**Hose reel cart for pressure washers**

**Who and why**
Cleaning contractors and farms drag loose high-pressure hose across wet yards, where it kinks and wears. They want a two-wheeled cart with a hand-wound reel that also carries the gun, lance and nozzles. It has no pump or motor.

**Goals and targets**
- Holds 30 m of working hose.
- Winding effort at the hand under 60 N, apart from the hose's drag on the ground.
- The reel can be held still. Release takes one hand and under 40 N.
- Takes a 150 N shove on the winding handle without damage.
- Carries gun and lance (40 N together) and four nozzles.
- Mass up to 30 kg without working hose.
- Width up to 650 mm, for garden gates.
- Push handle 900 to 1,150 mm above the ground.
- Packs down without tools to 750 mm high, for vans.
- Stays put unattended on a 10° slope, whichever way it faces.
- Tyres never go flat.

**Must fit**
- Washers up to 276 bar, water to 75 °C, with a G 3/8 female outlet.
- Working hose: 20 mm outside, G 3/8 male end, bend radius no tighter than 90 mm.
- No water passage with less area than an 8 mm bore.
- Nozzles with 1/4 inch quick-connect plugs, 12 mm across.

**Environment and safety**
- Outdoors, wet and gritty.
- Parts we make that hold pressure: at least 1.5 on yield at 276 bar.

**Business**
- 3,000 a year.
- Works cost under €180.
- Made in our sheet-metal and tube workshop. Dedicated tooling must pay back within two years, and final assembly is by two fitters with hand tools.

**Design reasoning**

**What the hose asks of the drum**

The hose sets the drum. It may not bend tighter than 90 mm, so I make the barrel 172 mm across; the first layer then lies at 96 mm. The barrel is 234 mm long and the flanges slope outward at 25°. Wound closely, four layers of 11, 12, 13 and 14 turns give about 40 m and reach a radius of 166 mm. Flanges of 185 mm radius leave a rim above that, and 30 m fits even when wound loosely.

A full hose weighs about 150 N and the drum about 50 N. The other load that matters is the 150 N shove on the crank.

**One arm or two stands**

I could carry the drum between two stands. The outer stand would block a crank fixed to the flange, so I would need a through shaft, another bearing and a second weldment. A single arm leaves one side free for crank and swivel, and the drum slides on from there. I choose the arm, if it is stiff enough.

It is a 42 x 3 mm mild steel tube bent into a U of 120 mm radius. The drum's weight acts 263 mm from the outermost point of the bend, and a downward shove on the crank 480 mm from it: 200 x 0.263 + 150 x 0.48 = 125 Nm. Over a section modulus of 3,350 mm³ that is 37 MPa, against a yield of 235. The radius comes from the drum. At 90 mm the arm would foul the flange's rim; at 120 it clears by 31.

**Getting water to a turning drum**

The arm could itself be the pressure pipe. Then every weld on it would hold 276 bar and need proving, which €180 won't bear. Instead a bought 2 m link hose, rated 400 bar, runs inside the arm, and the arm carries no pressure. About 0.8 m lies in the arm; the rest reaches the washer, and is looped round the drum for storage.

The hose screws into a fixed stainless stem at the arm's nose, and a brass swivel body turns on the stem. If the water left through the stem's end, pressure on a 20 mm seal would push the body off with 27.6 x 314 = 8.7 kN. So the water leaves sideways, between two seals of equal diameter. The end thrust cancels and an E-clip holds the body. NBR O-rings suit 75 °C water. They are squeezed 12%, to keep friction down, and PTFE rings back them up.

From the swivel, a bought elbow aims the working hose through a guarded slot in the outer flange to a clamp inside. The clamped hose turns the swivel with the drum.

**Crank, drag and lock**

The crank sits on the flange at 148 mm radius, around the swivel. Beyond the end of the stem, its 90 mm grip would add at least 65 mm to the width and use up most of the gate allowance. The drum's axis is 466 mm above the ground, which lets the grip pass the nearest tyre with 74 mm to spare.

The drum runs on two acetal sleeves. A spring pressed in by 15 mm at about 6.8 N/mm gives some 100 N, and the two collars then drag with about 1.1 Nm. That stops overrun and holds the crank where it is left.

A spring-loaded pin drops into one of three slots in the inner flange. The 150 N shove makes 22 Nm, or 410 N on the pin at 54 mm radius. On 1.2 mm sheet and an 8 mm pin that is nominally 43 MPa, against a yield of at least 140. Pulled out and given a quarter turn, the pin's ring parks in a notch.

**Trolley**

The deck is 2 mm steel with folded edges, and two channels under it take the reel's four M10 bolts. The axle is welded through ears on the deck's sides, under the deck's rear edge, whose fold stops 3 mm above it; further forward, it would let the cart tip back on a slope. Two rubber feet stand under the nose. The tyres are solid foam, 290 mm across, because air tyres puncture. Each wheel has two sealed 6004-2RS bearings, since nothing else keeps grit from the balls. Two rubber chocks, hollowed to the tyre, are to come loose with the cart and hang from the handle on a cord; they aren't in the model yet.

The handle slides over two spigots. Its bolt heads sit in hexagonal holes, so two lobed knobs release it without a spanner. Nozzles stand in a panel across the handle. Two wire hooks and a rest on the deck take gun and lance.

**Making 3,000 a year**

Flat and folded parts are laser cut and bent, so they need no dedicated tool. That asks for one thickness per part and holes clear of bends. The frame's tubes, the handle and the arm are bent, with straight lengths for the clamps.

Pressing pays where one shape repeats. All four rim halves are alike, 12,000 a year. The two flanges share one form, and the outer one gets three added pads for the crank. The nozzle panel's recess needs a press tool of its own. The barrel is rolled from a flat blank. Axle, hubs, boss and stem are turned; the swivel body is milled from brass bar. Sleeves, knobs, crank grip, feet and tyres are moulded. Bearings, seals, hose, elbow, clamp, chocks and standard fasteners are bought; the long tie bolts are cold headed.

**Order of assembly**

1. Weld and coat the frame; fit feet, lance rest and wheels.
2. Weld and coat the arm on its base; fit the lock pin; bolt it to the deck.
3. Screw the crank and hose clamp to the outer flange. Clamp the barrel between the flanges with three long bolts and push in the sleeves.
4. Slide on the drum, washers and spring; press the spring in and fit the circlip.
5. Feed the link hose through the arm, screw on the stem, draw it back and lock it with its set screw. Add seals and swivel, then pressure-test.
6. Fit the dressed handle and hang the chocks on it.

**Check against the brief**

- *Hose, 30 m:* met; about 40 m closely wound.
- *Hose bend, 90 mm:* met on the barrel, at 96 mm; the run from elbow to clamp is to be tried.
- *Winding under 60 N:* to be tested. Drag and bearing friction take about 13 N; with pressure on the seals I estimate 33 to 44 N. The seals must stay greased, and the drag can't be adjusted.
- *Lock release under 40 N:* met with no pull on the hose; 1.3 N/mm x 19 mm = 25 N at full pull. A taut hose adds friction on the pin, which is to be measured.
- *150 N shove:* arm and lock pass by the sums above. The thin flange under the crank is to be tested. So is a straight outward pull, which only the drag spring and friction keep from sliding the drum off its lock pin. To slide the 5.7 mm off the pin, the drum must press the spring to 100 + 5.7 x 6.8 = 139 N; friction in the sleeves has to hold the other 11 N. If it doesn't, the pin needs a longer nose and more travel. An empty cart may roll or tip before it sees the full load; whether a fall damages it is still open and must be tried.
- *Gun, lance, nozzles:* met for weight and nozzles; 40 N on one hook gives 92 MPa in its wire, which yields at 355, and the panel has four grommets, bored 11 mm to grip the 12 mm plugs. Whether a lance in the rest clears the drum and crank is to be tried.
- *Mass, 30 kg:* estimated at 26.0 kg, with two chocks of 0.3 kg; weigh the first one.
- *Width, 650 mm:* met; 561 mm from axle end to crank grip.
- *Handle height:* met; the grip spans 982 to 1,020 mm.
- *Packed height, 750 mm:* met; 651 mm at the drum with the handle off.
- *10° slope:* missed as drawn, until the chocks are added. The sums below are for both wheels chocked on their downhill side. The feet alone won't do: with the handle downhill, the empty cart needs 250 x sin 10° = 43 N of grip and puts only about 50 N on them. The chocks' toes are at most 4 mm thick. The tyre meets them at arccos (141/145) = 13.5°, steeper than the slope, and they need a grip of only tan 13.5° = 0.24. Rubber on wet concrete gives that; slimy ground is to be tried. With an empty drum and 40 N on the hooks, I estimate the centre of gravity 69 mm ahead of the axle and 241 mm above it. A chocked wheel can still turn, so the cart tips about its axle, at arctan (69/241) = 16°. With the axle 47 mm further forward it would tip at 7°, and a brake that locks the wheels to the frame would let it tip over its tyres at about 10°. Facing across the slope, its centre of gravity shifts 386 x tan 10° = 68 mm, well inside the line from tyre to foot, which there runs about 183 mm from the cart's middle. The price is effort: fully loaded and tipped 10° back to roll, the cart takes about 75 N down on the handle.
- *Tyres:* met; they hold no air under pressure.
- *Wet and grit:* not shown. The wheel bearings are sealed, but the drum's sleeves run unsealed on the painted arm; wear and rust there are to be tested.
- *276 bar, 1.5 on yield:* to be tested. The stem's threaded inlet sees 27.6 x (27.9² + 16.7²) / (27.9² - 16.7²) = 58 MPa of hoop stress, against a yield of about 205. The brass body sees 27.6 x (16² + 12²) / (16² - 12²) = 99 MPa at its gallery. The pressure also squeezes that wall by 28 MPa, so its bar must yield above about 190. The peak where the port breaks into the gallery has to be worked out before the bar is chosen. The elbow must carry its maker's 315 bar rating.
- *Water to 75 °C:* within the range of NBR; to be confirmed in the pressure test.
- *Passage:* met in stem and swivel body, where the narrowest bores are 9 mm. The two 8 mm cross holes share the flow. The bores of the bought elbow and crimped hose ends are to be checked.
- *Threads:* met; G 3/8 male in, female out.
- *Cost and tooling payback:* not costed; both must be before tools are ordered. The unpressurised arm, bought hose and elbow, and shared pressings serve them.
- *Assembly by two fitters:* to be tried. Pressing in the drag spring is the awkward step.

The user must also take the looped link hose off the drum before winding the working hose in or pulling it out.

design.py (build123d, millimetres) builds the pieces and their assembly, and ends with product, the parts list, where each made piece names the folder of its shop programs. Part 1 of 2:

FILE: design.py
"""Hose reel cart: a two-wheeled trolley with a hand-cranked high-pressure reel on a bent arm."""
from math import cos, radians, sin, sqrt, tan

from build123d import *


M6_HOLE, M8_HOLE, M10_HOLE = 6.6, 9, 11
G38, G38_PITCH, G38_CORE = 16.66, 1.337, 15.25  # G 3/8 pipe thread, ISO 228
PORT_THREAD, PORT_DEPTH = 16, 18.5  # G 3/8 port, ISO 1179-1: 12 of full thread; its seal lies on the flat face
WASHER = {6: (6.4, 12, 1.6), 8: (8.4, 16, 1.6), 10: (10.5, 20, 2), 14: (15, 28, 2.5), 20: (21, 37, 3)}  # bore, outside, thickness
HEXAGON = {6: (10, 4, 5.2, 7), 8: (13, 5.3, 6.8, 9.2), 10: (16, 6.4, 8.4, 11.4), 20: (30, 12.5, 18, 24)}  # flats, head, nut, lock nut
CLIP_GROOVE, CLIP_D, CLIP_T = 12, 23, 1.3  # E-clip, DIN 6799
CIRCLIP_GROOVE, CIRCLIP_GROOVE_W, CIRCLIP_D, CIRCLIP_T = 39.5, 1.85, 48.5, 1.75  # circlip for a 42 shaft, DIN 471

# Deck and leg
SHEET = 2
DECK_W, DECK_L, DECK_Z, SKIRT = 320, 350, 196, 52
APRON_W, APRON_H = 240, 62
CROSS_W, CROSS_H, CROSS_L = 40, 25, DECK_W - 4 * SHEET - 1  # two channels under the reel's bolts
EAR_L, EAR_H = 60, 74  # the sides reach down and back round the axle
LEG_L, LEG_SOLE, LEG_KNEE, LEG_LAP, LEG_SEAM = 75, 238, 79, 6, 0.5
LEG_T, LEG_LIP = 3, 22  # the lip stiffens the sole's rear edge
FOOT_D, FOOT_SOLE_D, FOOT_H, FOOT_WEB, FOOT_X, FOOT_Y = 70, 62, 30, 7, 83, 38
FOOT_NOTCHES, NOTCH_W, NOTCH_H = 6, 18, 11

# Tube frame
TUBE_D, TUBE_WALL, TUBE_BEND = 28.6, 1.5, 80
BAR_RISE, BAR_REACH, BAR_TAIL, BAR_BEND = 18, 122, 53, 80
BAR_X = DECK_W / 2 - SHEET - TUBE_D / 2
BAR_Z = DECK_Z - SHEET - TUBE_D / 2 / cos(radians(BAR_RISE))
REST_Y, REST_PITCH = 22, 14  # the far side's second screw
REST_Z = BAR_Z - REST_Y * tan(radians(BAR_RISE))
SIDE_HOLES = ((REST_Y, M6_HOLE), (153, 5))  # y, diameter
POST_X, LEAN, KNEE_Y = 135, 13.5, 420
RAIL_Z = DECK_Z - SHEET - TUBE_D / 2
JOINT, HANDLE_TOP = 235, 845  # heights along the uprights, from the knee
BOLT_UP, BOLT_SOCKET, JOINT_GAP = 36, 13.5, 2  # the bolt's head lies in a hexagonal hole; the gap takes the spigot's weld
SPIGOT_D, SPIGOT_WALL, SPIGOT_L = 25, 2, 220  # half in the upright, half in the handle
SPIGOT_BACK = (TUBE_D - SPIGOT_D) / 2 - TUBE_WALL  # it lies against the rear wall of both
PLUG_DOWN, PLUG_D = 90, 8  # plug weld near the spigot's lower end
GRIP_D, GRIP_BORE, GRIP_L = 38, 26, 116
KNOB_D, KNOB_LOBES, KNOB_BOSS_D, KNOB_NECK, KNOB_H, KNOB_WALL = 56, 7, 22, 13, 27, 2.5
KNOB_SCALLOP, KNOB_COVER = 10.5, 2  # the nut lies flush with the boss, so that steel bears on steel

# Nozzle panel, hooks and lance rest
PANEL_T, PANEL_UP, PANEL_W, PANEL_H, PANEL_SCREWS = 1.2, 657, 228, 154, 88
PANEL_EARS_W, PANEL_EARS_H, PANEL_LIP, PANEL_BEND = 288, 122, 9, 4
RECESS_W, RECESS_H, RECESS_R, RECESS_DEPTH = 226, 126, 16, 5
SHELF, NOZZLES, NOZZLE_PITCH, NOZZLE_BACK, GROMMET_HOLE = 38, 4, 56, 20, 15
STRIP_W, STRIP_L, STRIP_T = 25, 110, 3
WIRE_D, WIRE_BEND, HOOK_DOWN, HOOK_OUT, HOOK_UP, HOOK_LEAN = 7, 11, 28, 90, 85, 27
HOOK_TURN, HOOK_BACK, HOOK_LOOP = 85, 38, 12
REST_W, REST_T, REST_RISE = 25, 3, 39
REST_LINE = ((-24, 0), (22, 0), (42, 18), (62, 18), (76, 6), (90, 14))  # along the strip, out from the deck

# Wheels
AXLE_D, AXLE_Y, AXLE_L, AXLE_THREAD = 20, 350, 536, 33  # far enough back that the cart doesn't tip on a slope
AXLE_BAR, AXLE_PLAY, AXLE_SHOULDER = 24, 0.02, 187  # welded into the deck's sides; the bearings lie against its shoulders
TYRE_R, TYRE_W, TREAD_DEPTH, TREAD_CROWN = 145, 88, 2.5, 3
TREAD_ROWS, TREAD_ROW_W, TREAD_BLOCKS, TREAD_GAP, TREAD_VEE, TREAD_DRAFT = 5, 15.5, 48, 1, 3, 15
RIM_T, RIM_R, RIM_SEAT_R, RIM_HALF_W, RIM_BORE, BEAD_LINE_R = 1.5, 82, 72, 38, 50.2, 97
RIM_DISC_R, RIM_STEPS = 42, ((48, 7), (58, 7), (63, 19), (RIM_SEAT_R - RIM_T / 2, 24))  # radius, out from the middle
TYRE_STRETCH = 1.5
HUB_D, HUB_L = 50, 48
HUB_BORE, HUB_RELIEF = 28, 36  # the bore keeps the spacer in line; the relief clears the inner rings
BEARING_D, BEARING_W, BEARING_RING, BEARING_FIT = 42, 12, 27, 0.02  # 6004-2RS: greased, with a rubber seal on each face against spray and grit
SPACER_D, SPACER_WALL, SPACER_L, SHIM_L = 25, 2, HUB_L - 2 * BEARING_W, 2
WHEEL_X = AXLE_SHOULDER + HUB_L / 2

# Reel stand
REEL_Y, REEL_Z = 140, 466
BASE_X, BASE_L, BASE_W, BASE_T, BASE_BOLTS = -22, 158, 134, 5, (116, 100)
RAIL_Y = REEL_Y + (BASE_BOLTS[1] + CROSS_W) / 2  # the uprights run forward to the rear channel and drain under it
LUG_X, LUG_L, LUG_TOP = -42, 48, 222
ARM_D, ARM_WALL, ARM_BEND, ARM_KNEE_X, ARM_FOOT_X = 42, 3, 120, 112, -72
ARM_Z = REEL_Z - 2 * ARM_BEND
LUG_Y = sqrt((ARM_D / 2) ** 2 - (ARM_Z - LUG_TOP) ** 2)
BUSH_BORE, BUSH_LIP, BUSH_RIB = 31, 6, 0.25  # guards the link hose at the arm's foot
BOSS_L, BOSS_PILOT, BOSS_BEVEL, BOSS_BORE = 26, 8, 2.5, 28  # welded to the arm's nose and dressed flush
BOSS_NOSE, SET_SCREW_AT, SET_SCREW_D, SET_SCREW_L = 14, 7, 8, 8  # from the nose to the circlip and to the stem's set screw

# Drum
FLANGE_T, FLANGE_R, FLAT_R, STEP, LAND_R, DISH = 1.2, 185, 80, 5, 92, 25
CURL_R, CURL = 3, 300  # the rim is curled away from the hose, with its cut edge inside
INNER_X, OUTER_X = 81, -143  # the flanges' flats, on the barrel's side
BARREL_D, BARREL_L = 172, INNER_X - OUTER_X + 2 * STEP
TABS, TAB_W, TAB_H, TAB_PLAY, TAB_R = 6, 10, 1.5, 0.6, (BARREL_D - FLANGE_T) / 2  # they key the barrel to the flanges
TIES, TIE_R, TIE_L, TIE_THREAD = 3, 72, 240, 25
LOCK_R, LOCK_SLOT = 54, (14, 9)
SLOT_R, SLOT_W, SLOT_ARC = 109, 30, 32
GUARD_W, GUARD_WALL = 13, 2
CLAMP_R, CLAMP_ANGLE, CLAMP_REACH, CLAMP_W, CLAMP_T = 135, 100, 21, 15, 1.6  # inside the outer flange, past the slot
SLEEVE_D, SLEEVE_L, SLEEVE_PLAY, SLEEVE_COLLAR, SLEEVE_KEY = 48, 16, 0.6, 3.5, (3, 2.5)
THRUST_D, THRUST_T = 60, 4
DRAG_D, DRAG_WIRE, DRAG_L, DRAG_FREE = 52, 4, 28, 43
PLATE_X, PLATE_T = INNER_X + FLANGE_T + SLEEVE_COLLAR + THRUST_T, 5
DRAG_X = OUTER_X - FLANGE_T - SLEEVE_COLLAR - THRUST_T
CIRCLIP_X = DRAG_X - DRAG_L - THRUST_T
NOSE_X = CIRCLIP_X - CIRCLIP_T - BOSS_NOSE

# Crank
CRANK_R, CRANK_SCREWS, DIMPLE_H, DIMPLE_D = 151, ((-18, 0), (12, 29), (12, -29)), 3.5, 16
CRANK_T, SPINDLE_D, SPINDLE_NECK, JOURNAL_D, STUD_D, STUD_L = 3, 15, 42, 12, 8, 13.5
CRANK_GRIP_D, CRANK_GRIP_L, CRANK_GRIP_WALL, CRANK_HUB_L, CRANK_RIBS, CRANK_PLAY = 32, 90, 2.5, 48, 4, 0.3

# Lock
GUIDE_X, GUIDE_D, GUIDE_L, GUIDE_BORE, GUIDE_DEPTH = 85, 16, 60, 11.2, 44
PARK, PARK_NOTCH, PARK_W, PARK_TILT, STROKE = 8, 2, 4, 20, 11  # the ring's slot, and the notch across it that it parks in
PIN_NOSE, PIN_D, PIN_BODY_D, PIN_BODY_L, PIN_TAIL_D, PIN_EYE_D = 8.5, 8, 11, 16, 6, 3.6
PIN_SPRING_D, PIN_SPRING_WIRE, PIN_SPRING_FREE = 10.5, 1, 36
RING_R, RING_WIRE, RING_W = 14, 1.6, 3
RING_Z = GUIDE_L - PARK_NOTCH - PARK + RING_WIRE / 2 - 0.3
PIN_EYE = RING_Z - 0.35

# Swivel
STEM_D, STEM_BORE, STEM_AF, STEM_HEX, STEM_END_D, STEM_END_L = 20, 9, 30, 8, 14, 7
SHANK_D, SHANK_L, SPOT_D, SPOT_FLOOR = BOSS_BORE - 0.1, 30, 8.5, 12.5  # the stem's shank, and the spot for its set screw
SWIVEL_L, SWIVEL_W, SWIVEL_PORT, SWIVEL_PLAY, PORT_D = 52, 32, 34, 0.4, 9
GALLERY_D, GALLERY_W, WAIST_D, CROSS_HOLE_D, SWIVEL_LEAD = 24, 10, 17, 8, 1.5
SEAL_D, SEAL_GROOVE, SEAL_SPAN, BACKUP_T = 15.8, 5, 24, 1.5  # 12% squeeze, for a greased seal that turns
SWIVEL_SEAL, ELBOW_SEAL, GASKET_T = (15.6, 2.4), (17, 2.5), 2  # O-rings: bore, cord; face seals as tightened
# The elbow aims the working hose through the slot to its clamp in bends of R90 or more, all within the flange's rim.
ELBOW_W, ELBOW_H, ELBOW_REACH, ELBOW_SWING, ELBOW_ANGLE = 24, 32, 22, 33, -81
PORT_Z = STEM_HEX + (SWIVEL_L + SWIVEL_PLAY) / 2
STEM_SHOULDER = STEM_HEX + SWIVEL_L + SWIVEL_PLAY

# Link hose: it runs from the stem through the arm, which carries no pressure, and out at the arm's foot
HOSE_D, HOSE_BORE, FERRULE_D, FERRULE_L, HOSE_NUT, HOSE_THREAD = 20, 9.5, 23, 30, 8, 12
FERRULE_FLOOR, HOSE_BEND, HOSE_TURN_X = 5, 90, -140
HOSE_LOOP = ((-136, 182, -52), (-118, 122, 5), (-112, 118, 50), (-106, 122, 95), (-104, 121, 140), (-102, 116, 185), (-100, 125, 230),
             (-95, 136, 275), (-84, 126, 320), (-64, 114, 10), (-46, 102, 58), (-60, 117, 107))  # x, radius, angle round the drum


def polar(r, angle):
    return r * cos(radians(angle)), r * sin(radians(angle))


def strip(points, radius, thickness):
    """The section of a folded or pressed sheet, about its middle line."""
    with BuildSketch() as section:
        with BuildLine():
            FilletPolyline(points, radius=radius)
        trace(line_width=thickness)
    return section.sketch


def channel(width, height, thickness):
    """The section of a sheet whose two edges are folded down from its top face."""
    x, y = (width - thickness) / 2, -thickness / 2
    return strip([(-x, -height), (-x, y), (x, y), (x, -height)], 1.5 * thickness, thickness)


def turned(outline):
    """A round piece from its (radius, z) outline."""
    with BuildPart() as piece:
        with BuildSketch(Plane.XZ):
            Polygon(*outline, align=None)
        revolve(axis=Axis.Z)
    return piece.part


def ring(bore, outside, length):
    return turned([(bore / 2, 0), (outside / 2, 0), (outside / 2, length), (bore / 2, length)])


def route(*corners, radius):
    """The middle line of a bent tube or wire."""
    with BuildLine() as line:
        FilletPolyline(*corners, radius=radius)
    return line.wire()


def bent(path, d, bore=0):
    """Tube or wire along a path."""
    with BuildPart() as piece:
        with BuildSketch(Plane(path @ 0, z_dir=path % 0)):
            Circle(d / 2)
            if bore:
                Circle(bore / 2, mode=Mode.SUBTRACT)
        sweep(path=path)
    return piece.part


def on_reel(x, way=1, up=0):
    """A place on the drum's axis: z along it, x upward."""
    return Plane((x, REEL_Y, REEL_Z + up), (0, 0, 1), (way, 0, 0)).location


def on_axle(x, way):
    return Plane((x, AXLE_Y, TYRE_R), (0, 0, 1), (way, 0, 0)).location


# Trolley

BASE_HOLES = [(BASE_X + i * BASE_BOLTS[0] / 2, REEL_Y + j * BASE_BOLTS[1] / 2) for i in (1, -1) for j in (1, -1)]
REST_HOLES = [(0, 0), polar(REST_PITCH, 180 - REST_RISE + BAR_RISE)]


def make_deck():
    with BuildPart() as deck:
        with BuildSketch(Plane.XZ.offset(-SHEET)):
            add(channel(DECK_W, EAR_H, SHEET))
        extrude(amount=SHEET - DECK_L)
        with Locations(*[(s * (DECK_W - SHEET) / 2, DECK_L, -EAR_H) for s in (1, -1)]):  # the ears, behind the deck's top
            Box(SHEET, AXLE_Y + EAR_L / 2 - DECK_L, EAR_H - 3 * SHEET, align=(Align.CENTER, Align.MIN, Align.MIN))
        with BuildSketch(Plane.YZ):
            ear, slope = AXLE_Y - EAR_L / 2, EAR_H - SKIRT
            Polygon((0, -SKIRT), (0, -EAR_H), (ear, -EAR_H), (ear - slope, -SKIRT), align=None)
            with Locations((AXLE_Y, TYRE_R - DECK_Z)):
                Circle(AXLE_BAR / 2 + 0.2)
            for y, d in SIDE_HOLES:
                with Locations((y, REST_Z - DECK_Z)):
                    Circle(d / 2)
        extrude(amount=DECK_W, both=True, mode=Mode.SUBTRACT)
        with BuildSketch(Plane.YZ):
            with Locations(Pos(REST_Y, REST_Z - DECK_Z) * Pos(polar(REST_PITCH, -BAR_RISE))):
                Circle(M6_HOLE / 2)
        extrude(amount=-DECK_W, mode=Mode.SUBTRACT)
        with Locations((0, SHEET, 0), (0, DECK_L, 0)):  # bend reliefs
            Box(APRON_W + 3 * SHEET, 6 * SHEET, 4 * SHEET, mode=Mode.SUBTRACT)
        with BuildSketch(Plane.YZ):
            with Locations(((DECK_L + SHEET) / 2, 0)):
                add(channel(DECK_L - SHEET, APRON_H, SHEET))
        extrude(amount=APRON_W / 2, both=True)
        with Locations((0, AXLE_Y, TYRE_R - DECK_Z)):  # the rear fold stops above the axle
            Box(APRON_W + SHEET, AXLE_BAR, AXLE_BAR + 6, mode=Mode.SUBTRACT)
        with Locations(*BASE_HOLES):
            Hole(M10_HOLE / 2)
    return deck.part


def make_cross_member():
    with BuildPart() as member:
        with BuildSketch(Plane.YZ):
            add(channel(CROSS_W, CROSS_H, SHEET))
        extrude(amount=CROSS_L / 2, both=True)
        with Locations([(x, 0) for x, _ in BASE_HOLES[::2]]):
            Hole(M10_HOLE / 2)
    return member.part


def make_leg():
    side, sole, mid = DECK_W / 2 - SHEET - LEG_T / 2, LEG_SOLE / 2, LEG_T / 2
    knee, top, fold = LEG_KNEE - FOOT_H, DECK_Z - SKIRT - FOOT_H, LEG_SOLE / 2 - 3 * LEG_T
    with BuildPart() as leg:
        with BuildSketch(Plane.XZ.offset(-LEG_T - LEG_SEAM)):
            add(strip([(-side, top + LEG_LAP), (-side, knee), (-sole, mid), (sole, mid), (side, knee), (side, top + LEG_LAP)], 1.5 * LEG_T, LEG_T))
        extrude(amount=LEG_T + LEG_SEAM - LEG_L)
        with Locations((0, 0), (0, LEG_L)):  # bend reliefs
            Box(2 * (fold + 1.5 * LEG_T), 6 * LEG_T, 4 * LEG_T, mode=Mode.SUBTRACT)
        with BuildSketch(Plane.YZ):
            add(strip([(mid, top), (mid, mid), (LEG_L - mid, mid), (LEG_L - mid, LEG_LIP)], 1.5 * LEG_T, LEG_T))
        extrude(amount=fold, both=True)
        with BuildSketch(Plane.XZ):
            front = [(sole + 1.5 * LEG_T, 2 * LEG_T), (side + mid, knee), (side + mid, top)]
            Polygon(*front, *[(-x, z) for x, z in front[::-1]], align=None)
        extrude(amount=-LEG_T)
        with Locations((FOOT_X, FOOT_Y), (-FOOT_X, FOOT_Y)):
            Hole(M8_HOLE / 2)
    return leg.part


def make_foot():
    with BuildPart() as foot:
        Cone(FOOT_SOLE_D / 2, FOOT_D / 2, FOOT_H, align=(Align.CENTER, Align.CENTER, Align.MIN))
        fillet(foot.edges().sort_by(Axis.Z)[0], 3)
        for k in range(FOOT_NOTCHES // 2):
            with BuildSketch(Plane.XZ.rotated((0, 0, (k + 0.5) * 360 / FOOT_NOTCHES))) as notch:
                Polygon((-NOTCH_W / 2, 0), (NOTCH_W / 2, 0), (0, NOTCH_H + 1), align=None)
                fillet(notch.vertices().sort_by(Axis.Y)[-1], 2)
            extrude(amount=FOOT_D, both=True, mode=Mode.SUBTRACT)
        Cone(21, 19, FOOT_H - FOOT_WEB, align=(Align.CENTER, Align.CENTER, Align.MIN), mode=Mode.SUBTRACT)  # recess for the bolt
        Hole(M8_HOLE / 2)
    return foot.part


def bar_path():
    return route((BAR_X, BAR_TAIL), (BAR_X, -BAR_REACH), (-BAR_X, -BAR_REACH), (-BAR_X, BAR_TAIL), radius=BAR_BEND)


BAR_HOLES = [REST_Y / cos(radians(BAR_RISE)) + k * REST_PITCH for k in (0, 1)]


def make_front_bar():
    with BuildPart() as bar:
        add(bent(bar_path(), TUBE_D, TUBE_D - 2 * TUBE_WALL))
        with Locations([Plane.YZ * Pos(y, 0) for y in BAR_HOLES]):
            Cylinder(M6_HOLE / 2, DECK_W, mode=Mode.SUBTRACT)
    return bar.part


def upright_path():
    return route((0, JOINT, 0), (0, 0, 0), (0, *polar(KNEE_Y - RAIL_Y, 90 + LEAN)), radius=TUBE_BEND)


def make_upright():
    with BuildPart() as upright:
        add(bent(upright_path(), TUBE_D, TUBE_D - 2 * TUBE_WALL))
        with Locations((0, JOINT - PLUG_DOWN, -TUBE_D / 2)):  # for the plug weld
            Cylinder(PLUG_D / 2, TUBE_D, mode=Mode.SUBTRACT)
    return upright.part


def make_spigot():
    with BuildPart() as spigot:
        with BuildSketch(Plane.XZ):
            Circle(SPIGOT_D / 2)
            Circle(SPIGOT_D / 2 - SPIGOT_WALL, mode=Mode.SUBTRACT)
        extrude(amount=SPIGOT_L / 2, both=True)
        with Locations((0, BOLT_UP)):
            Hole(M8_HOLE / 2)
    return spigot.part


def handle_path():
    end = JOINT + JOINT_GAP
    return route((POST_X, end), (POST_X, HANDLE_TOP), (-POST_X, HANDLE_TOP), (-POST_X, end), radius=TUBE_BEND)


BOLT_HOLES = [(i * POST_X, JOINT + BOLT_UP) for i in (1, -1)]
PANEL_HOLES = [(i * POST_X, j * PANEL_SCREWS / 2) for i in (1, -1) for j in (1, -1)]


def make_handle():
    with BuildPart() as handle:
        add(bent(handle_path(), TUBE_D, TUBE_D - 2 * TUBE_WALL))
        with Locations(*BOLT_HOLES):
            Hole(M8_HOLE / 2)
        with BuildSketch():  # in the front wall: the head can't turn, and the knob clamps the rear wall to the spigot
            with Locations(*BOLT_HOLES):
                RegularPolygon(BOLT_SOCKET / 2, 6, major_radius=False)
        extrude(amount=TUBE_D, mode=Mode.SUBTRACT)
        with Locations([(x, PANEL_UP + y) for x, y in PANEL_HOLES]):
            Hole(M6_HOLE / 2)
    return handle.part


def make_handle_grip():
    return ring(GRIP_BORE, GRIP_D, GRIP_L)


def lobed(inset, depth):
    """The knob's drafted hand wheel, drawn in by inset, from its back down."""
    r, draft = KNOB_D / 2 - inset, depth * tan(radians(1.5))
    with BuildPart() as wheel:
        with Locations((0, 0, KNOB_H - depth / 2)):
            Cone(r - draft, r, depth)
            with PolarLocations(KNOB_D / 2 + 6, KNOB_LOBES):
                Cone(KNOB_SCALLOP + inset + draft, KNOB_SCALLOP + inset, depth, mode=Mode.SUBTRACT)
        corners = [e for e in wheel.edges() if e.geom_type != GeomType.CIRCLE and e.geom_type != GeomType.LINE]
        fillet(corners, 3 - 0.8 * inset)
    return wheel.part

def make_knob():
    floor = HEXAGON[8][2] + KNOB_COVER
    boss, bore = KNOB_BOSS_D / 2, KNOB_BOSS_D / 2 - KNOB_WALL - 0.5
    with BuildPart() as knob:
        add(lobed(0, KNOB_H - KNOB_NECK))
        add(turned([(0, 0), (boss - 0.3, 0), (boss, KNOB_NECK), (0, KNOB_NECK)]))
        fillet([e for e in knob.edges() if e.is_closed and e.center().Z > 1], 1)
        core = lobed(KNOB_WALL, KNOB_H - KNOB_NECK - KNOB_WALL)  # cored from behind
        add(core.fillet(0.7, core.faces().sort_by(Axis.Z)[0].edges()), mode=Mode.SUBTRACT)
        add(turned([(0, floor), (bore - 1, floor), (bore - 0.3, floor + 0.7), (bore, KNOB_H), (0, KNOB_H)]), mode=Mode.SUBTRACT)
        add(make_nut(8), mode=Mode.SUBTRACT)
        Hole(M8_HOLE / 2)
    return knob.part


SHELF_PLANE = Plane((0, (PANEL_H - PANEL_T) / 2, PANEL_T / 2), (1, 0, 0), (0, cos(radians(LEAN)), sin(radians(LEAN))))  # level, y rearward

def panel_form(width, lip=PANEL_LIP, shelf=SHELF):
    """The panel as pressed, before it is trimmed and pierced."""
    edge, mid = (PANEL_H - PANEL_T) / 2, PANEL_T / 2
    back = SHELF_PLANE.from_local_coords((0, shelf, 0))
    with BuildPart() as form:
        with BuildSketch(Plane.YZ):
            add(strip([(-edge, -lip), (-edge, mid), (edge, mid), (back.Y, back.Z)], PANEL_BEND, PANEL_T))
        extrude(amount=width / 2, both=True)
        for z, inset, mode in ((0, 0, Mode.ADD), (PANEL_T, PANEL_T * tan(radians(22.5)), Mode.SUBTRACT)):
            with BuildSketch(Plane.XY.offset(z)):
                RectangleRounded(RECESS_W - 2 * inset, RECESS_H - 2 * inset, RECESS_R - inset)
            extrude(amount=-RECESS_DEPTH, taper=45, mode=mode)
        for z, radius in ((-RECESS_DEPTH, 3 + PANEL_T), (PANEL_T - RECESS_DEPTH, 3), (0, 3), (PANEL_T, 3 + PANEL_T)):
            level = form.edges().filter_by(Plane.XY).filter_by_position(Axis.Z, z - 0.01, z + 0.01)
            creases = [e for e in level if abs(e.center().X) < RECESS_W / 2 + 1 and abs(e.center().Y) < RECESS_H / 2 + 1]
            fillet(creases, radius)
    return form.part


NOZZLE_PLACES = [SHELF_PLANE.location * Pos((k - (NOZZLES - 1) / 2) * NOZZLE_PITCH, NOZZLE_BACK) for k in range(NOZZLES)]


def make_panel():
    x, y, cut = PANEL_W / 2, PANEL_EARS_H / 2, 12
    with BuildPart() as panel:
        add(panel_form(PANEL_EARS_W))
        with BuildSketch():
            for i, j in ((1, 1), (1, -1), (-1, 1), (-1, -1)):
                corner = [(x, PANEL_H), (x, y + cut), (x + cut, y), (PANEL_EARS_W, y), (PANEL_EARS_W, PANEL_H)]
                Polygon(*[(i * u, j * v) for u, v in corner][::i * j], align=None)
        extrude(amount=2 * SHELF, both=True, mode=Mode.SUBTRACT)
        with Locations(*PANEL_HOLES):
            Hole(M6_HOLE / 2)
        with Locations(*NOZZLE_PLACES):
            Cylinder(GROMMET_HOLE / 2, 2 * PANEL_T, mode=Mode.SUBTRACT)
    return panel.part


def make_hook_strip():
    with BuildPart() as plate:
        with BuildSketch():
            RectangleRounded(STRIP_W, STRIP_L, 4)
            with GridLocations(0, PANEL_SCREWS, 1, 2):
                Circle(M6_HOLE / 2, mode=Mode.SUBTRACT)
        extrude(amount=STRIP_T)
    return plate.part


def hook_path(side):
    up, back = Vector(0, *polar(1, HOOK_LEAN)), Vector(0, *polar(1, HOOK_LEAN - HOOK_TURN))
    corner = Vector(side * HOOK_OUT, 0, 0)
    arm = route((-side * STRIP_W / 2, 0, 0), corner, corner + up * HOOK_UP, corner + up * HOOK_UP + back * HOOK_BACK, radius=WIRE_BEND)
    with BuildLine() as path:
        add(arm)
        start, way = arm @ 1, back
        for angle, straight in ((170, 2), (70, 12)):  # the loop
            centre = start + way.rotate(Axis.X, -90) * HOOK_LOOP
            curl = TangentArc(start, centre + (start - centre).rotate(Axis.X, -angle), tangent=way)
            way = curl % 1
            start = Line(curl @ 1, curl @ 1 + way * straight) @ 1
    return path.wire()


def make_near_hook():
    return bent(hook_path(1), WIRE_D)


def make_far_hook():
    return bent(hook_path(-1), WIRE_D)


def make_lance_rest():
    with BuildPart() as rest:
        with BuildSketch(Plane.XZ):
            add(strip([(u, v + REST_T / 2) for u, v in REST_LINE], 2.5 * REST_T, REST_T))
        extrude(amount=REST_W / 2, both=True)
        across = rest.edges().filter_by(lambda e: e.geom_type == GeomType.LINE and abs(e.length - REST_T) < 0.01).group_by(Axis.X)
        fillet(across[0] + across[-1], 4)
        with Locations(*REST_HOLES):
            Hole(M6_HOLE / 2)
    return rest.part


# Wheels

def axle_outline():
    r, end = (AXLE_D - AXLE_PLAY) / 2, AXLE_L / 2
    return [(r - 1.8, end), (r, end - 1.8), (r, AXLE_SHOULDER), (AXLE_BAR / 2, AXLE_SHOULDER)]


def make_axle():
    half = [(0, AXLE_L / 2), *axle_outline()]
    return turned(half + [(r, -z) for r, z in half[::-1]])


def make_spacer():
    return ring(SPACER_D - 2 * SPACER_WALL, SPACER_D, SPACER_L)


def make_shim():
    """Keeps the wheel nut's washer off the bearing's outer ring."""
    return ring(SPACER_D - 2 * SPACER_WALL, SPACER_D, SHIM_L)


def seat_outline():
    seat, end, floor = (BEARING_D - BEARING_FIT) / 2, HUB_L / 2, SPACER_L / 2
    return [(seat + 0.5, end), (seat, end - 0.5), (seat, floor), (HUB_RELIEF / 2, floor), (HUB_RELIEF / 2, floor - 1), (HUB_BORE / 2, floor - 1)]


def make_hub():
    half = [(HUB_D / 2, HUB_L / 2 - 0.5), (HUB_D / 2 - 0.5, HUB_L / 2), *seat_outline()]
    return turned(half + [(r, -z) for r, z in half[::-1]])


def make_rim_half(bore=RIM_BORE, outside=RIM_R):
    mid, seat, lip = RIM_T / 2, RIM_SEAT_R - RIM_T / 2, RIM_HALF_W + RIM_T / 2
    with BuildPart() as rim:
        with BuildSketch(Plane.XZ):
            add(strip([(bore / 2, mid), (RIM_DISC_R, mid), *RIM_STEPS, (seat, lip), (outside, lip)], 2.5 * RIM_T, RIM_T))
        revolve(axis=Axis.Z)
    return rim.part


def tyre_body(radius):
    """The tyre without its pattern, out to that radius at the crown."""
    side, half, bead = TYRE_W / 2, TREAD_ROWS * TREAD_ROW_W / 2, RIM_HALF_W + RIM_T + 1
    crown = [(radius - TREAD_CROWN, half - 1), (radius - TREAD_CROWN / 3, 1.5 * TREAD_ROW_W), (radius, TREAD_ROW_W / 2), (radius, 0)]
    with BuildPart() as body:
        with BuildSketch(Plane.XZ):
            with BuildLine():
                flank = FilletPolyline((RIM_SEAT_R - TYRE_STRETCH, 0), (RIM_SEAT_R - TYRE_STRETCH, RIM_HALF_W), (RIM_R + 0.5, RIM_HALF_W), radius=2 * RIM_T)
                Polyline(flank @ 1, (RIM_R + 1, bead), (BEAD_LINE_R - 1, side - 1), (BEAD_LINE_R, side - 2.5), (BEAD_LINE_R + 1, side - 1))
                ThreePointArc((BEAD_LINE_R + 1, side - 1), (115, side), (TYRE_R - 8, half + 1))
                Polyline((TYRE_R - 8, half + 1), *crown)
                mirror(about=Plane.XZ)
            make_face()
        revolve(axis=Axis.Z)
    return body.part


def make_tyre():
    crown, blocks, wide = tyre_body(TYRE_R), [], (TREAD_ROW_W - TREAD_GAP) / 2
    for row in range(TREAD_ROWS):
        out = row - (TREAD_ROWS - 1) / 2
        root = TYRE_R - TREAD_DEPTH - 0.8 - TREAD_CROWN * (0, 1 / 3, 1)[int(abs(out))]
        long, vee = root * radians(180 / TREAD_BLOCKS) - TREAD_GAP / 2, TREAD_VEE / 2 * (-1) ** row
        with BuildPart() as block:
            with BuildSketch(Plane.YZ.offset(root)):
                with Locations((0, out * TREAD_ROW_W)):
                    Polygon((-long - vee, -wide), (long - vee, -wide), (long + vee, 0), (long - vee, wide), (-long - vee, wide), (vee - long, 0), align=None)
            extrude(amount=7, taper=TREAD_DRAFT)
            add(crown, mode=Mode.INTERSECT)
        blocks += [block.part.rotate(Axis.Z, (k + row % 2 / 4) * 360 / TREAD_BLOCKS) for k in range(TREAD_BLOCKS)]
    with BuildPart() as tyre:
        add(tyre_body(TYRE_R - TREAD_DEPTH))
        add(blocks)
    return tyre.part


# Reel stand

def make_reel_base():
    with BuildPart() as base:
        with BuildSketch():
            RectangleRounded(BASE_L, BASE_W, 6)
            with GridLocations(*BASE_BOLTS, 2, 2):
                Circle(M10_HOLE / 2, mode=Mode.SUBTRACT)
        extrude(amount=BASE_T)
    return base.part


def make_base_lug():
    with BuildPart() as lug:
        with BuildSketch():
            Rectangle(LUG_L, LUG_TOP - DECK_Z - BASE_T, align=(Align.CENTER, Align.MIN))
        extrude(amount=BASE_T)
    return lug.part


def arm_path():
    with BuildLine() as path:
        Line((ARM_FOOT_X, -2 * ARM_BEND), (ARM_KNEE_X, -2 * ARM_BEND))
        JernArc((ARM_KNEE_X, -2 * ARM_BEND), (1, 0), ARM_BEND, 180)
        Line((ARM_KNEE_X, 0), (NOSE_X + BOSS_L, 0))
    return path.wire()


def make_arm():
    return bent(arm_path(), ARM_D, ARM_D - 2 * ARM_WALL)


def boss_outline():
    r, pilot, end = ARM_D / 2, ARM_D / 2 - ARM_WALL - 0.2, -BOSS_L - BOSS_PILOT
    root, back = CIRCLIP_GROOVE / 2, -BOSS_NOSE - CIRCLIP_GROOVE_W
    return [(BOSS_BORE / 2, -0.5), (BOSS_BORE / 2 + 0.5, 0), (r - 1.5, 0), (r, -1.5), (r, -BOSS_NOSE), (root, -BOSS_NOSE), (root, back), (r, back),
            (r, BOSS_BEVEL - BOSS_L), (r - BOSS_BEVEL, -BOSS_L), (pilot, -BOSS_L), (pilot, end + 1), (pilot - 1, end), (BOSS_BORE / 2, end)]


def make_end_boss():
    with BuildPart() as boss:
        add(turned(boss_outline()))
        with BuildSketch(Plane.YZ):
            with Locations((0, -SET_SCREW_AT)):
                Circle(SET_SCREW_D / 2)
        extrude(amount=ARM_D, mode=Mode.SUBTRACT)
    return boss.part


def make_lock_plate():
    with BuildPart() as plate:
        with BuildSketch():
            Circle(THRUST_D / 2 + 1)
            with Locations((LOCK_R, 0)):
                Circle(GUIDE_D / 2 + PLATE_T)
            make_hull()
            Circle(ARM_D / 2 + 0.2, mode=Mode.SUBTRACT)
            with Locations((LOCK_R, 0)):
                Circle(GUIDE_D / 2 + 0.15, mode=Mode.SUBTRACT)
        extrude(amount=PLATE_T)
    return plate.part


def make_pin_guide():
    r, bore, tail = GUIDE_D / 2, GUIDE_BORE / 2, PIN_TAIL_D / 2 + 0.1
    with BuildPart() as guide:
        add(turned([(bore, 0), (r - 0.5, 0), (r, 0.5), (r, GUIDE_L - 0.5), (r - 0.5, GUIDE_L), (tail, GUIDE_L), (tail, GUIDE_DEPTH), (bore, GUIDE_DEPTH)]))
        with Locations((0, 0, GUIDE_L)):
            Box(PARK_W, 2 * GUIDE_D, 2 * (PARK + PARK_NOTCH), mode=Mode.SUBTRACT)
            Box(2 * GUIDE_D, PARK_W, 2 * PARK_NOTCH, mode=Mode.SUBTRACT)
    return guide.part


def pin_outline():
    nose, body, tail, stop, end = PIN_D / 2, PIN_BODY_D / 2, PIN_TAIL_D / 2, GUIDE_DEPTH - STROKE, PIN_EYE + 5
    return [(nose - 1, -PIN_NOSE), (nose, 1 - PIN_NOSE), (nose, 0), (body - 0.5, 0), (body, 0.5), (body, PIN_BODY_L), (nose, PIN_BODY_L),
            (nose, stop), (tail, stop), (tail, end - 0.5), (tail - 0.5, end)]


def make_lock_pin():
    outline = pin_outline()
    with BuildPart() as pin:
        add(turned([(0, outline[0][1]), *outline, (0, outline[-1][1])]))
        with Locations(Plane.XZ * Pos(0, PIN_EYE)):
            Cylinder(PIN_EYE_D / 2, PIN_D, mode=Mode.SUBTRACT)
    return pin.part


def make_pin_spring():
    return ring(PIN_SPRING_D - 2 * PIN_SPRING_WIRE, PIN_SPRING_D, GUIDE_DEPTH - PIN_BODY_L)


# Drum

def dish_z(r):
    """Height of the middle of a flange's land and cone."""
    return STEP + FLANGE_T / 2 + max(r - LAND_R, 0) * tan(radians(DISH))


FLANGE_LINE = [(0, FLANGE_T / 2), (FLAT_R, FLANGE_T / 2), (FLAT_R + 3, dish_z(0)), (LAND_R, dish_z(0))]  # flat, step and land


def flange_form():
    """A flange without holes."""
    root = FLANGE_R - FLANGE_T / 2 - CURL_R * (1 - sin(radians(DISH)))
    with BuildPart() as form:
        with BuildSketch(Plane.XZ):
            with BuildLine():
                dish = FilletPolyline(*FLANGE_LINE, (root, dish_z(root)), radius=CURL_R)
                JernArc(dish @ 1, dish % 1, CURL_R, CURL)
            trace(line_width=FLANGE_T)
        revolve(axis=Axis.Z)
    return form.part


def cone_layer(below, above):
    """A layer that follows the flange outside the barrel, measured square to it from its middle."""
    ends, k = (BARREL_D / 2 + 1, LAND_R, FLANGE_R), 1 / cos(radians(DISH))
    return turned([(r, dish_z(r) + below * k) for r in ends] + [(r, dish_z(r) + above * k) for r in ends[::-1]])


def flange_holes():
    """The keyed centre hole, the tie holes and the tab slots of both flanges."""
    with BuildSketch() as holes:
        Circle(SLEEVE_D / 2 + 0.1)
        with Locations((SLEEVE_D / 2, 0)):
            RectangleRounded(2 * SLEEVE_KEY[1] + 1, SLEEVE_KEY[0] + 0.4, 0.6)
        with PolarLocations(TIE_R, TIES):
            Circle(M6_HOLE / 2)
        with PolarLocations(TAB_R, TABS):
            RectangleRounded(FLANGE_T + 2 * TAB_PLAY, TAB_W + 2 * TAB_PLAY, 0.5)
    return holes.sketch


def inner_holes():
    with BuildSketch() as holes:
        add(flange_holes())
        with PolarLocations(LOCK_R, TIES):
            SlotOverall(*LOCK_SLOT)
    return holes.sketch


def hose_slot(grow=0):
    with BuildSketch() as slot:
        SlotArc(CenterArc((0, 0), SLOT_R, -SLOT_ARC / 2, SLOT_ARC, mode=Mode.PRIVATE), SLOT_W + 2 * grow)
    return slot.sketch


def make_inner_flange(form=flange_form):
    with BuildPart() as flange:
        add(form())
        extrude(inner_holes(), amount=2 * STEP, both=True, mode=Mode.SUBTRACT)
    return flange.part


# The crank's seat on the outer flange: x outward along the cone, z square to it
CRANK_SEAT = Plane((-CRANK_R, 0, dish_z(CRANK_R)), (-cos(radians(DISH)), 0, sin(radians(DISH))), (sin(radians(DISH)), 0, cos(radians(DISH)))).offset(DIMPLE_H)
CRANK_PLACES = [CRANK_SEAT.location * Pos(u, v) for u, v in CRANK_SCREWS]
# The hose clamp's seat: x outward along the cone, z into the drum
CLAMP_PLACE = Rot(0, 0, CLAMP_ANGLE) * Pos(CLAMP_R, 0, dish_z(CLAMP_R)) * Rot(0, -DISH, 0) * Rot(180, 0, 0) * Pos(0, 0, FLANGE_T / 2)


def dimple(inset):
    with BuildPart() as boss:
        top = DIMPLE_D / 2 + 1.5 - inset * tan(radians(17.5))
        add(turned([(0, -inset), (top, -inset), (top + 6 / tan(radians(35)), -inset - 6), (0, -inset - 6)]))
        fillet(boss.edges().filter_by(GeomType.CIRCLE).sort_by(Axis.Z)[-1], 4 - inset)
    return boss.part


def dimpled(plain):
    with BuildPart() as form:
        add(plain)
        add([place * dimple(0) & cone_layer(0, 10) for place in CRANK_PLACES])
        add([place * dimple(FLANGE_T) for place in CRANK_PLACES], mode=Mode.SUBTRACT)
    return form.part


def make_outer_flange(form=flange_form):
    with BuildPart() as flange:
        add(dimpled(form()))
        extrude(flange_holes() + hose_slot(), amount=50, both=True, mode=Mode.SUBTRACT)
        with Locations(*CRANK_PLACES, CLAMP_PLACE):
            Cylinder(M6_HOLE / 2, 4 * FLANGE_T, mode=Mode.SUBTRACT)
    return flange.part


def make_barrel():
    with BuildPart() as barrel:
        with BuildSketch(Plane.XY.offset(-TAB_H)):
            with PolarLocations(TAB_R, TABS):
                Rectangle(2 * FLANGE_T, TAB_W)
        extrude(amount=BARREL_L + 2 * TAB_H)
        Cylinder(BARREL_D, BARREL_L, align=(Align.CENTER, Align.CENTER, Align.MIN))
        with BuildSketch():
            Circle(BARREL_D / 2)
            Circle(BARREL_D / 2 - FLANGE_T, mode=Mode.SUBTRACT)
        extrude(amount=2 * BARREL_L, both=True, mode=Mode.INTERSECT)
    return barrel.part


def make_tie_bolt():
    return make_bolt(6, TIE_L)


def make_sleeve():
    bore = (ARM_D + SLEEVE_PLAY) / 2
    with BuildPart() as sleeve:
        add(turned([(bore + 0.15, 0), (SLEEVE_D / 2 + 0.5, SLEEVE_COLLAR), (THRUST_D / 2, SLEEVE_COLLAR), (THRUST_D / 2 - 0.1, 0), (SLEEVE_D / 2, 0),
                    (SLEEVE_D / 2 - 0.3, -SLEEVE_L), (bore, -SLEEVE_L)]))
        with BuildSketch():
            with Locations((SLEEVE_D / 2 + SLEEVE_KEY[1] / 2 - 0.5, 0)):
                Rectangle(SLEEVE_KEY[1] + 1, SLEEVE_KEY[0])
        extrude(amount=-3, taper=2)
    return sleeve.part


def make_thrust_washer():
    return ring(ARM_D + SLEEVE_PLAY, THRUST_D, THRUST_T)


def make_drag_spring():
    return ring(DRAG_D - 2 * DRAG_WIRE, DRAG_D, DRAG_L)


def make_crank_plate():
    with BuildPart() as plate:
        with BuildSketch() as outline:
            Polygon(*CRANK_SCREWS[::-1], align=None)
            offset(amount=11)
            with Locations(*CRANK_SCREWS):
                Circle(M6_HOLE / 2, mode=Mode.SUBTRACT)
        extrude(amount=CRANK_T)
    return plate.part


STUD_Z = SPINDLE_NECK + CRANK_HUB_L + 2 * CRANK_PLAY


def spindle_outline():
    journal, stud, end = JOURNAL_D / 2, STUD_D / 2, STUD_Z + STUD_L
    return [(SPINDLE_D / 2, SPINDLE_NECK), (journal, SPINDLE_NECK), (journal, STUD_Z), (stud, STUD_Z), (stud, end - 1), (stud - 1, end)]


def make_spindle():
    outline = spindle_outline()
    with BuildPart() as spindle:
        add(turned([(0, -SPINDLE_D), (SPINDLE_D / 2, -SPINDLE_D), *outline, (0, outline[-1][1])]))
        split(bisect_by=Plane((0, 0, 0), z_dir=CRANK_SEAT.z_dir))
    return spindle.part


def make_crank_grip():
    """A shell that a web and ribs join to its hub; the hub's bore is narrowest in the middle."""
    r, bore, wall, end, hub = CRANK_GRIP_D / 2, (JOURNAL_D + CRANK_PLAY) / 2, CRANK_GRIP_WALL, CRANK_GRIP_L / 2, CRANK_HUB_L / 2
    draft = tan(radians(0.6))
    half = [(bore + hub * draft, hub), (bore + wall, hub), (bore + wall + 0.3, wall / 2), (r - wall - 1, wall / 2), (r - wall - 1 + end * draft, end)]
    with BuildPart() as grip:
        with BuildSketch(Plane.XZ) as section:
            Polygon(*[(u, -z) for u, z in half], (r - 2 * end * draft, -end), (r, end), *half[::-1], (bore, 0), align=None)
            fillet(section.vertices().group_by(Axis.Y)[0].sort_by(Axis.X)[-1], 1.5)
            fillet([v for v in section.vertices() if 0.1 < abs(v.Y) < wall], 1)
        revolve(axis=Axis.Z)
        with BuildSketch():
            with PolarLocations((bore + r) / 2, CRANK_RIBS):
                Rectangle(r - bore - wall - 1, 0.7 * wall)
        extrude(amount=hub - 2, both=True, taper=0.6)
    return grip.part


# Swivel

STEM_CLIP, STEM_DEPTH = STEM_SHOULDER + WASHER[14][2], PORT_Z + GALLERY_W / 2
STEM_GROOVES = [(PORT_Z - SEAL_SPAN / 2, SEAL_GROOVE, SEAL_D), (PORT_Z, GALLERY_W, WAIST_D), (PORT_Z + SEAL_SPAN / 2, SEAL_GROOVE, SEAL_D)]  # z, width, root

def stem_outline():
    r, end, clip = STEM_D / 2 - 0.025, STEM_END_D / 2, STEM_CLIP + CLIP_T + 0.1
    shank, flat = SHANK_D / 2, STEM_AF / 2 - 0.1
    journal = [p for z, w, d in STEM_GROOVES for p in ((r, z - w / 2), (d / 2, z - w / 2), (d / 2, z + w / 2), (r, z + w / 2))]
    return [(shank - 1, -SHANK_L), (shank, 1 - SHANK_L), (shank, 0), (flat, 0), (flat + 2.6, 1.5),
            (flat + 2.6, STEM_HEX - 1.5), (flat, STEM_HEX), (r, STEM_HEX), *journal,
            (r, STEM_SHOULDER - 1), (r - 0.5, STEM_SHOULDER), (end, STEM_SHOULDER), (end, STEM_CLIP), (CLIP_GROOVE / 2, STEM_CLIP), (CLIP_GROOVE / 2, clip), (end, clip),
            (end, STEM_SHOULDER + STEM_END_L - 0.5), (end - 0.5, STEM_SHOULDER + STEM_END_L)]


def drilled(d, depth):
    """What a drill takes away, from z = 0 down."""
    return turned([(0, 0), (d / 2, 0), (d / 2, -depth), (0, -depth - 0.3 * d)])

def make_stem():
    outline = stem_outline()
    with BuildPart() as stem:
        add(turned([(0, -SHANK_L), *outline, (0, outline[-1][1])]))
        with BuildSketch():
            RegularPolygon(STEM_AF / 2, 6, major_radius=False)
        extrude(amount=100, both=True, mode=Mode.INTERSECT)
        with Locations(Pos(0, 0, -SHANK_L) * Rot(180, 0, 0)):  # G 3/8 port for the link hose
            CounterBoreHole(G38_CORE / 2, G38 / 2, PORT_THREAD, PORT_DEPTH)
            add(drilled(STEM_BORE, SHANK_L + STEM_DEPTH), mode=Mode.SUBTRACT)
        with Locations(Plane.YZ * Pos(0, PORT_Z)):
            Cylinder(CROSS_HOLE_D / 2, STEM_D, mode=Mode.SUBTRACT)
        with Locations(Plane.YZ * Pos(0, -SET_SCREW_AT, SHANK_D / 2)):
            add(drilled(SPOT_D, SHANK_D / 2 - SPOT_FLOOR), mode=Mode.SUBTRACT)
    return stem.part


def make_swivel_body():
    r, end, edge, lead = STEM_D / 2, SWIVEL_L / 2, GALLERY_W / 2, SWIVEL_LEAD
    mouth = r + lead * tan(radians(30))  # every edge that a seal passes has a lead-in
    with BuildPart() as body:
        with Locations((-SWIVEL_W / 2, 0, 0)):
            Box(SWIVEL_W / 2 + SWIVEL_PORT, SWIVEL_W, SWIVEL_L, align=(Align.MIN, Align.CENTER, Align.CENTER))
        half = [(GALLERY_D / 2, edge), (mouth, edge), (r, edge + lead), (r, end - lead), (mouth, end), (0, end)]
        add(turned(half + [(u, -z) for u, z in half[::-1]]), mode=Mode.SUBTRACT)
        with Locations(Plane.YZ.offset(SWIVEL_PORT)):  # G 3/8 port for the elbow
            CounterBoreHole(G38_CORE / 2, G38 / 2, PORT_THREAD, PORT_DEPTH)
            Hole(PORT_D / 2, SWIVEL_PORT)
    return body.part


# Bought parts

def hexagon(flats, height, bore=0):
    with BuildPart() as piece:
        with BuildSketch():
            RegularPolygon(flats / 2, 6, major_radius=False)
        extrude(amount=height)
        corner, edge = flats * 0.58, flats * 0.05
        add(turned([(bore / 2, 0), (flats / 2 - 0.01, 0), (corner, edge), (corner, height - edge), (flats / 2 - 0.01, height), (bore / 2, height)]), mode=Mode.INTERSECT)
    return piece.part


def shank(d, length):
    return turned([(0, 0), (0, -length), (0.4 * d, -length), (d / 2, 0.1 * d - length), (d / 2, 0)])


def make_bolt(d, length):
    return hexagon(*HEXAGON[d][:2]) + shank(d, length)


def make_pan_screw(length):
    with BuildPart() as screw:
        add(turned([(0, 0), (6, 0), (6, 4.6), (0, 4.6)]))
        fillet(screw.edges().filter_by(GeomType.CIRCLE).sort_by(Axis.Z)[-1], 2.6)
        add(shank(6, length))
        with Locations((0, 0, 4.6)):
            Box(6, 1.2, 5, mode=Mode.SUBTRACT)
            Box(1.2, 6, 5, mode=Mode.SUBTRACT)
    return screw.part


def make_nut(d):
    return hexagon(HEXAGON[d][0], HEXAGON[d][2], d)


def make_lock_nut(d):
    flats, _, nut, height = HEXAGON[d]
    return make_nut(d) + turned([(d / 2, nut), (0.47 * flats, nut), (0.4 * flats, height), (d / 2, height)])


def make_washer(d):
    return ring(*WASHER[d])


def make_e_clip():
    return ring(CLIP_GROOVE, CLIP_D, CLIP_T) - Pos(CLIP_D / 2, 0) * Box(CLIP_D, 0.85 * CLIP_GROOVE, 4)


def make_circlip():
    with BuildPart() as clip:
        with BuildSketch():
            Circle(CIRCLIP_D / 2)
            with PolarLocations(CIRCLIP_D / 2 - 1, 2, -11, 44):
                Circle(3.2)
                Circle(1.25, mode=Mode.SUBTRACT)
            Circle(CIRCLIP_GROOVE / 2, mode=Mode.SUBTRACT)
            Rectangle(CIRCLIP_D, 2.5, align=(Align.MIN, Align.CENTER), mode=Mode.SUBTRACT)
        extrude(amount=CIRCLIP_T)
    return clip.part


def make_set_screw():
    with BuildPart() as screw:
        add(turned([(0, 0), (SET_SCREW_D / 2, 0), (SET_SCREW_D / 2, 0.6 - SET_SCREW_L), (SET_SCREW_D / 2 - 0.6, -SET_SCREW_L), (0, -SET_SCREW_L)]))
        with BuildSketch():
            RegularPolygon(2, 6, major_radius=False)
        extrude(amount=-3, mode=Mode.SUBTRACT)
    return screw.part


def make_bearing_inner():
    return ring(AXLE_D, BEARING_RING, BEARING_W)


def make_bearing_outer():
    return ring(BEARING_RING + 0.6, BEARING_D, BEARING_W)


def make_o_ring(bore, cord):
    return Torus((bore + cord) / 2, cord / 2)


def make_bonded_seal():
    """For G 3/8: a steel ring, with a rubber lip that stands proud of it on both sides."""
    half = [(8.65, 0.2), (9.7, 0.2), (9.9, 0), (11.9, 0)]
    return turned([(r, -z) for r, z in half] + [(r, GASKET_T + z) for r, z in half[::-1]])


def make_backup_ring():
    return ring(SEAL_D, STEM_D, BACKUP_T) - Pos(STEM_D / 2, 0) * Box(STEM_D / 2, 0.3, STEM_D)


def make_grommet():
    """Holds a 1/4 inch quick-connect nozzle plug."""
    neck, sheet = GROMMET_HOLE / 2, PANEL_T / 2
    return turned([(neck, sheet), (10.5, sheet), (10.5, 3.5), (9, 5), (5.5, 5), (5.5, -5), (neck - 0.5, -5), (neck + 0.8, -2), (neck + 0.8, -sheet), (neck, -sheet)])


def make_hose_bush():
    """A ribbed push-in bush with a flared mouth."""
    r, bore = ARM_D / 2 - ARM_WALL, BUSH_BORE / 2
    ribs = [p for z in (-3, -6.5, -10) for p in ((r - 1, z), (r + BUSH_RIB, z), (r - 1, z - 2))]
    with BuildPart() as bush:
        add(turned([(bore, 0), (bore + 1.5, BUSH_LIP), (ARM_D / 2, BUSH_LIP), (ARM_D / 2, 0), (r - 1, 0), *ribs, (bore, -12)]))
        fillet(bush.edges().filter_by(GeomType.CIRCLE).group_by(Axis.Z)[-1], 1.8)
    return bush.part


def make_pull_ring():
    """The split ring's two turns are drawn as one."""
    with BuildPart() as turns:
        with BuildSketch():
            with Locations((0, RING_R)):
                SlotOverall(RING_W, RING_WIRE)
        revolve(axis=Axis.X)
    return turns.part


def make_slot_guard():
    """Edge trim all round the hose slot; its legs are cut back at the barrel."""
    half = FLANGE_T / 2
    with BuildPart() as guard:
        with BuildSketch():
            add(hose_slot(GUARD_W - GUARD_WALL))
            add(hose_slot(-GUARD_WALL), mode=Mode.SUBTRACT)
        extrude(amount=50)
        add(cone_layer(-half - GUARD_WALL, half + GUARD_WALL), mode=Mode.INTERSECT)
        add(cone_layer(0.1 - half, half - 0.1) - extrude(hose_slot(), amount=50, mode=Mode.PRIVATE), mode=Mode.SUBTRACT)
    return guard.part


def make_hose_clamp():
    """Rubber-lined P-clip for the working hose."""
    loop = HOSE_D / 2 + 2
    with BuildPart() as clamp:
        with BuildSketch(Plane.XZ):
            with Locations((-CLAMP_REACH, 0)):
                Rectangle(CLAMP_REACH + CLAMP_W / 2, CLAMP_T, align=Align.MIN)
            with Locations((-CLAMP_REACH, loop)):
                Circle(loop)
                Circle(HOSE_D / 2, mode=Mode.SUBTRACT)
        extrude(amount=CLAMP_W / 2, both=True)
        Hole(M6_HOLE / 2)
    return clamp.part


def hose_nipple():
    """G 3/8 male end: the thread points to -z."""
    return hexagon(22, HOSE_NUT, HOSE_BORE) + Pos(0, 0, -HOSE_THREAD) * ring(HOSE_BORE, G38, HOSE_THREAD)


def ferrule():
    with BuildPart() as sleeve:
        add(turned([(HOSE_BORE / 2, 0), (FERRULE_D / 2 - 2, 0), (FERRULE_D / 2, 2), (FERRULE_D / 2, FERRULE_L), (HOSE_D / 2, FERRULE_L),
                    (HOSE_D / 2, FERRULE_FLOOR), (HOSE_BORE / 2, FERRULE_FLOOR)]))
        with Locations((0, 0, FERRULE_L / 2 + 2)):
            with PolarLocations(FERRULE_D / 2 + 0.5, 8):
                Box(2, 4, FERRULE_L - 8, mode=Mode.SUBTRACT)  # crimp marks
    return sleeve.part


ELBOW_MOUTH = Plane.YZ * Pos(0, ELBOW_H, ELBOW_REACH)


def make_hose_elbow():
    """Its stud points to -z; the lock nut holds it at any angle, and presses the O-ring in its retaining ring on the port's face."""
    with BuildPart() as elbow:
        add(Pos(0, 0, -HOSE_THREAD) * ring(HOSE_BORE, G38, HOSE_THREAD + ELBOW_H))
        add(ring(23, 26, GASKET_T) + Pos(0, 0, GASKET_T) * ring(G38, 26, 1.5))
        add(Pos(0, 0, GASKET_T + 1.5) * hexagon(22, HOSE_NUT, HOSE_BORE))
        with Locations((-ELBOW_W / 2, 0, ELBOW_H)):
            Box(ELBOW_W / 2 + ELBOW_REACH, ELBOW_W, ELBOW_W, align=(Align.MIN, Align.CENTER, Align.CENTER))
        with Locations((0, 0, ELBOW_H)):
            Cylinder(HOSE_BORE / 2, ELBOW_W, align=(Align.CENTER, Align.CENTER, Align.MAX), mode=Mode.SUBTRACT)
        with Locations(ELBOW_MOUTH):  # G 3/8 port for the working hose
            CounterBoreHole(HOSE_BORE / 2, G38 / 2, HOSE_THREAD + 1, ELBOW_REACH + HOSE_BORE / 2 + 1)
    return elbow.part


def make_hose_end():
    return hose_nipple() + Pos(0, 0, HOSE_NUT) * ferrule()


def make_dust_cap():
    with BuildPart() as cap:
        add(turned([(G38 / 2, 0), (G38 / 2, -HOSE_THREAD), (0, -HOSE_THREAD), (0, -HOSE_THREAD - 2), (10, -HOSE_THREAD - 2), (11, -HOSE_THREAD - 1), (11, 0)]))
        with Locations((-12, 0, -HOSE_THREAD - 1)):
            Cylinder(3.5, 2)  # pull tab
    return cap.part


INLET_X = NOSE_X + SHANK_L + GASKET_T
HOSE_POINTS = [Vector(x, REEL_Y, REEL_Z) + Vector(0, *polar(r, angle)) for x, r, angle in HOSE_LOOP]

def hose_path():
    knee, foot = (ARM_KNEE_X, REEL_Y, REEL_Z), (ARM_KNEE_X, REEL_Y, ARM_Z)
    with BuildLine() as path:
        Line((INLET_X + HOSE_NUT + FERRULE_FLOOR, REEL_Y, REEL_Z), knee)
        TangentArc(knee, foot, tangent=(1, 0, 0))
        FilletPolyline(foot, (HOSE_TURN_X, REEL_Y, ARM_Z), *HOSE_POINTS, radius=HOSE_BEND)
    return path.wire()
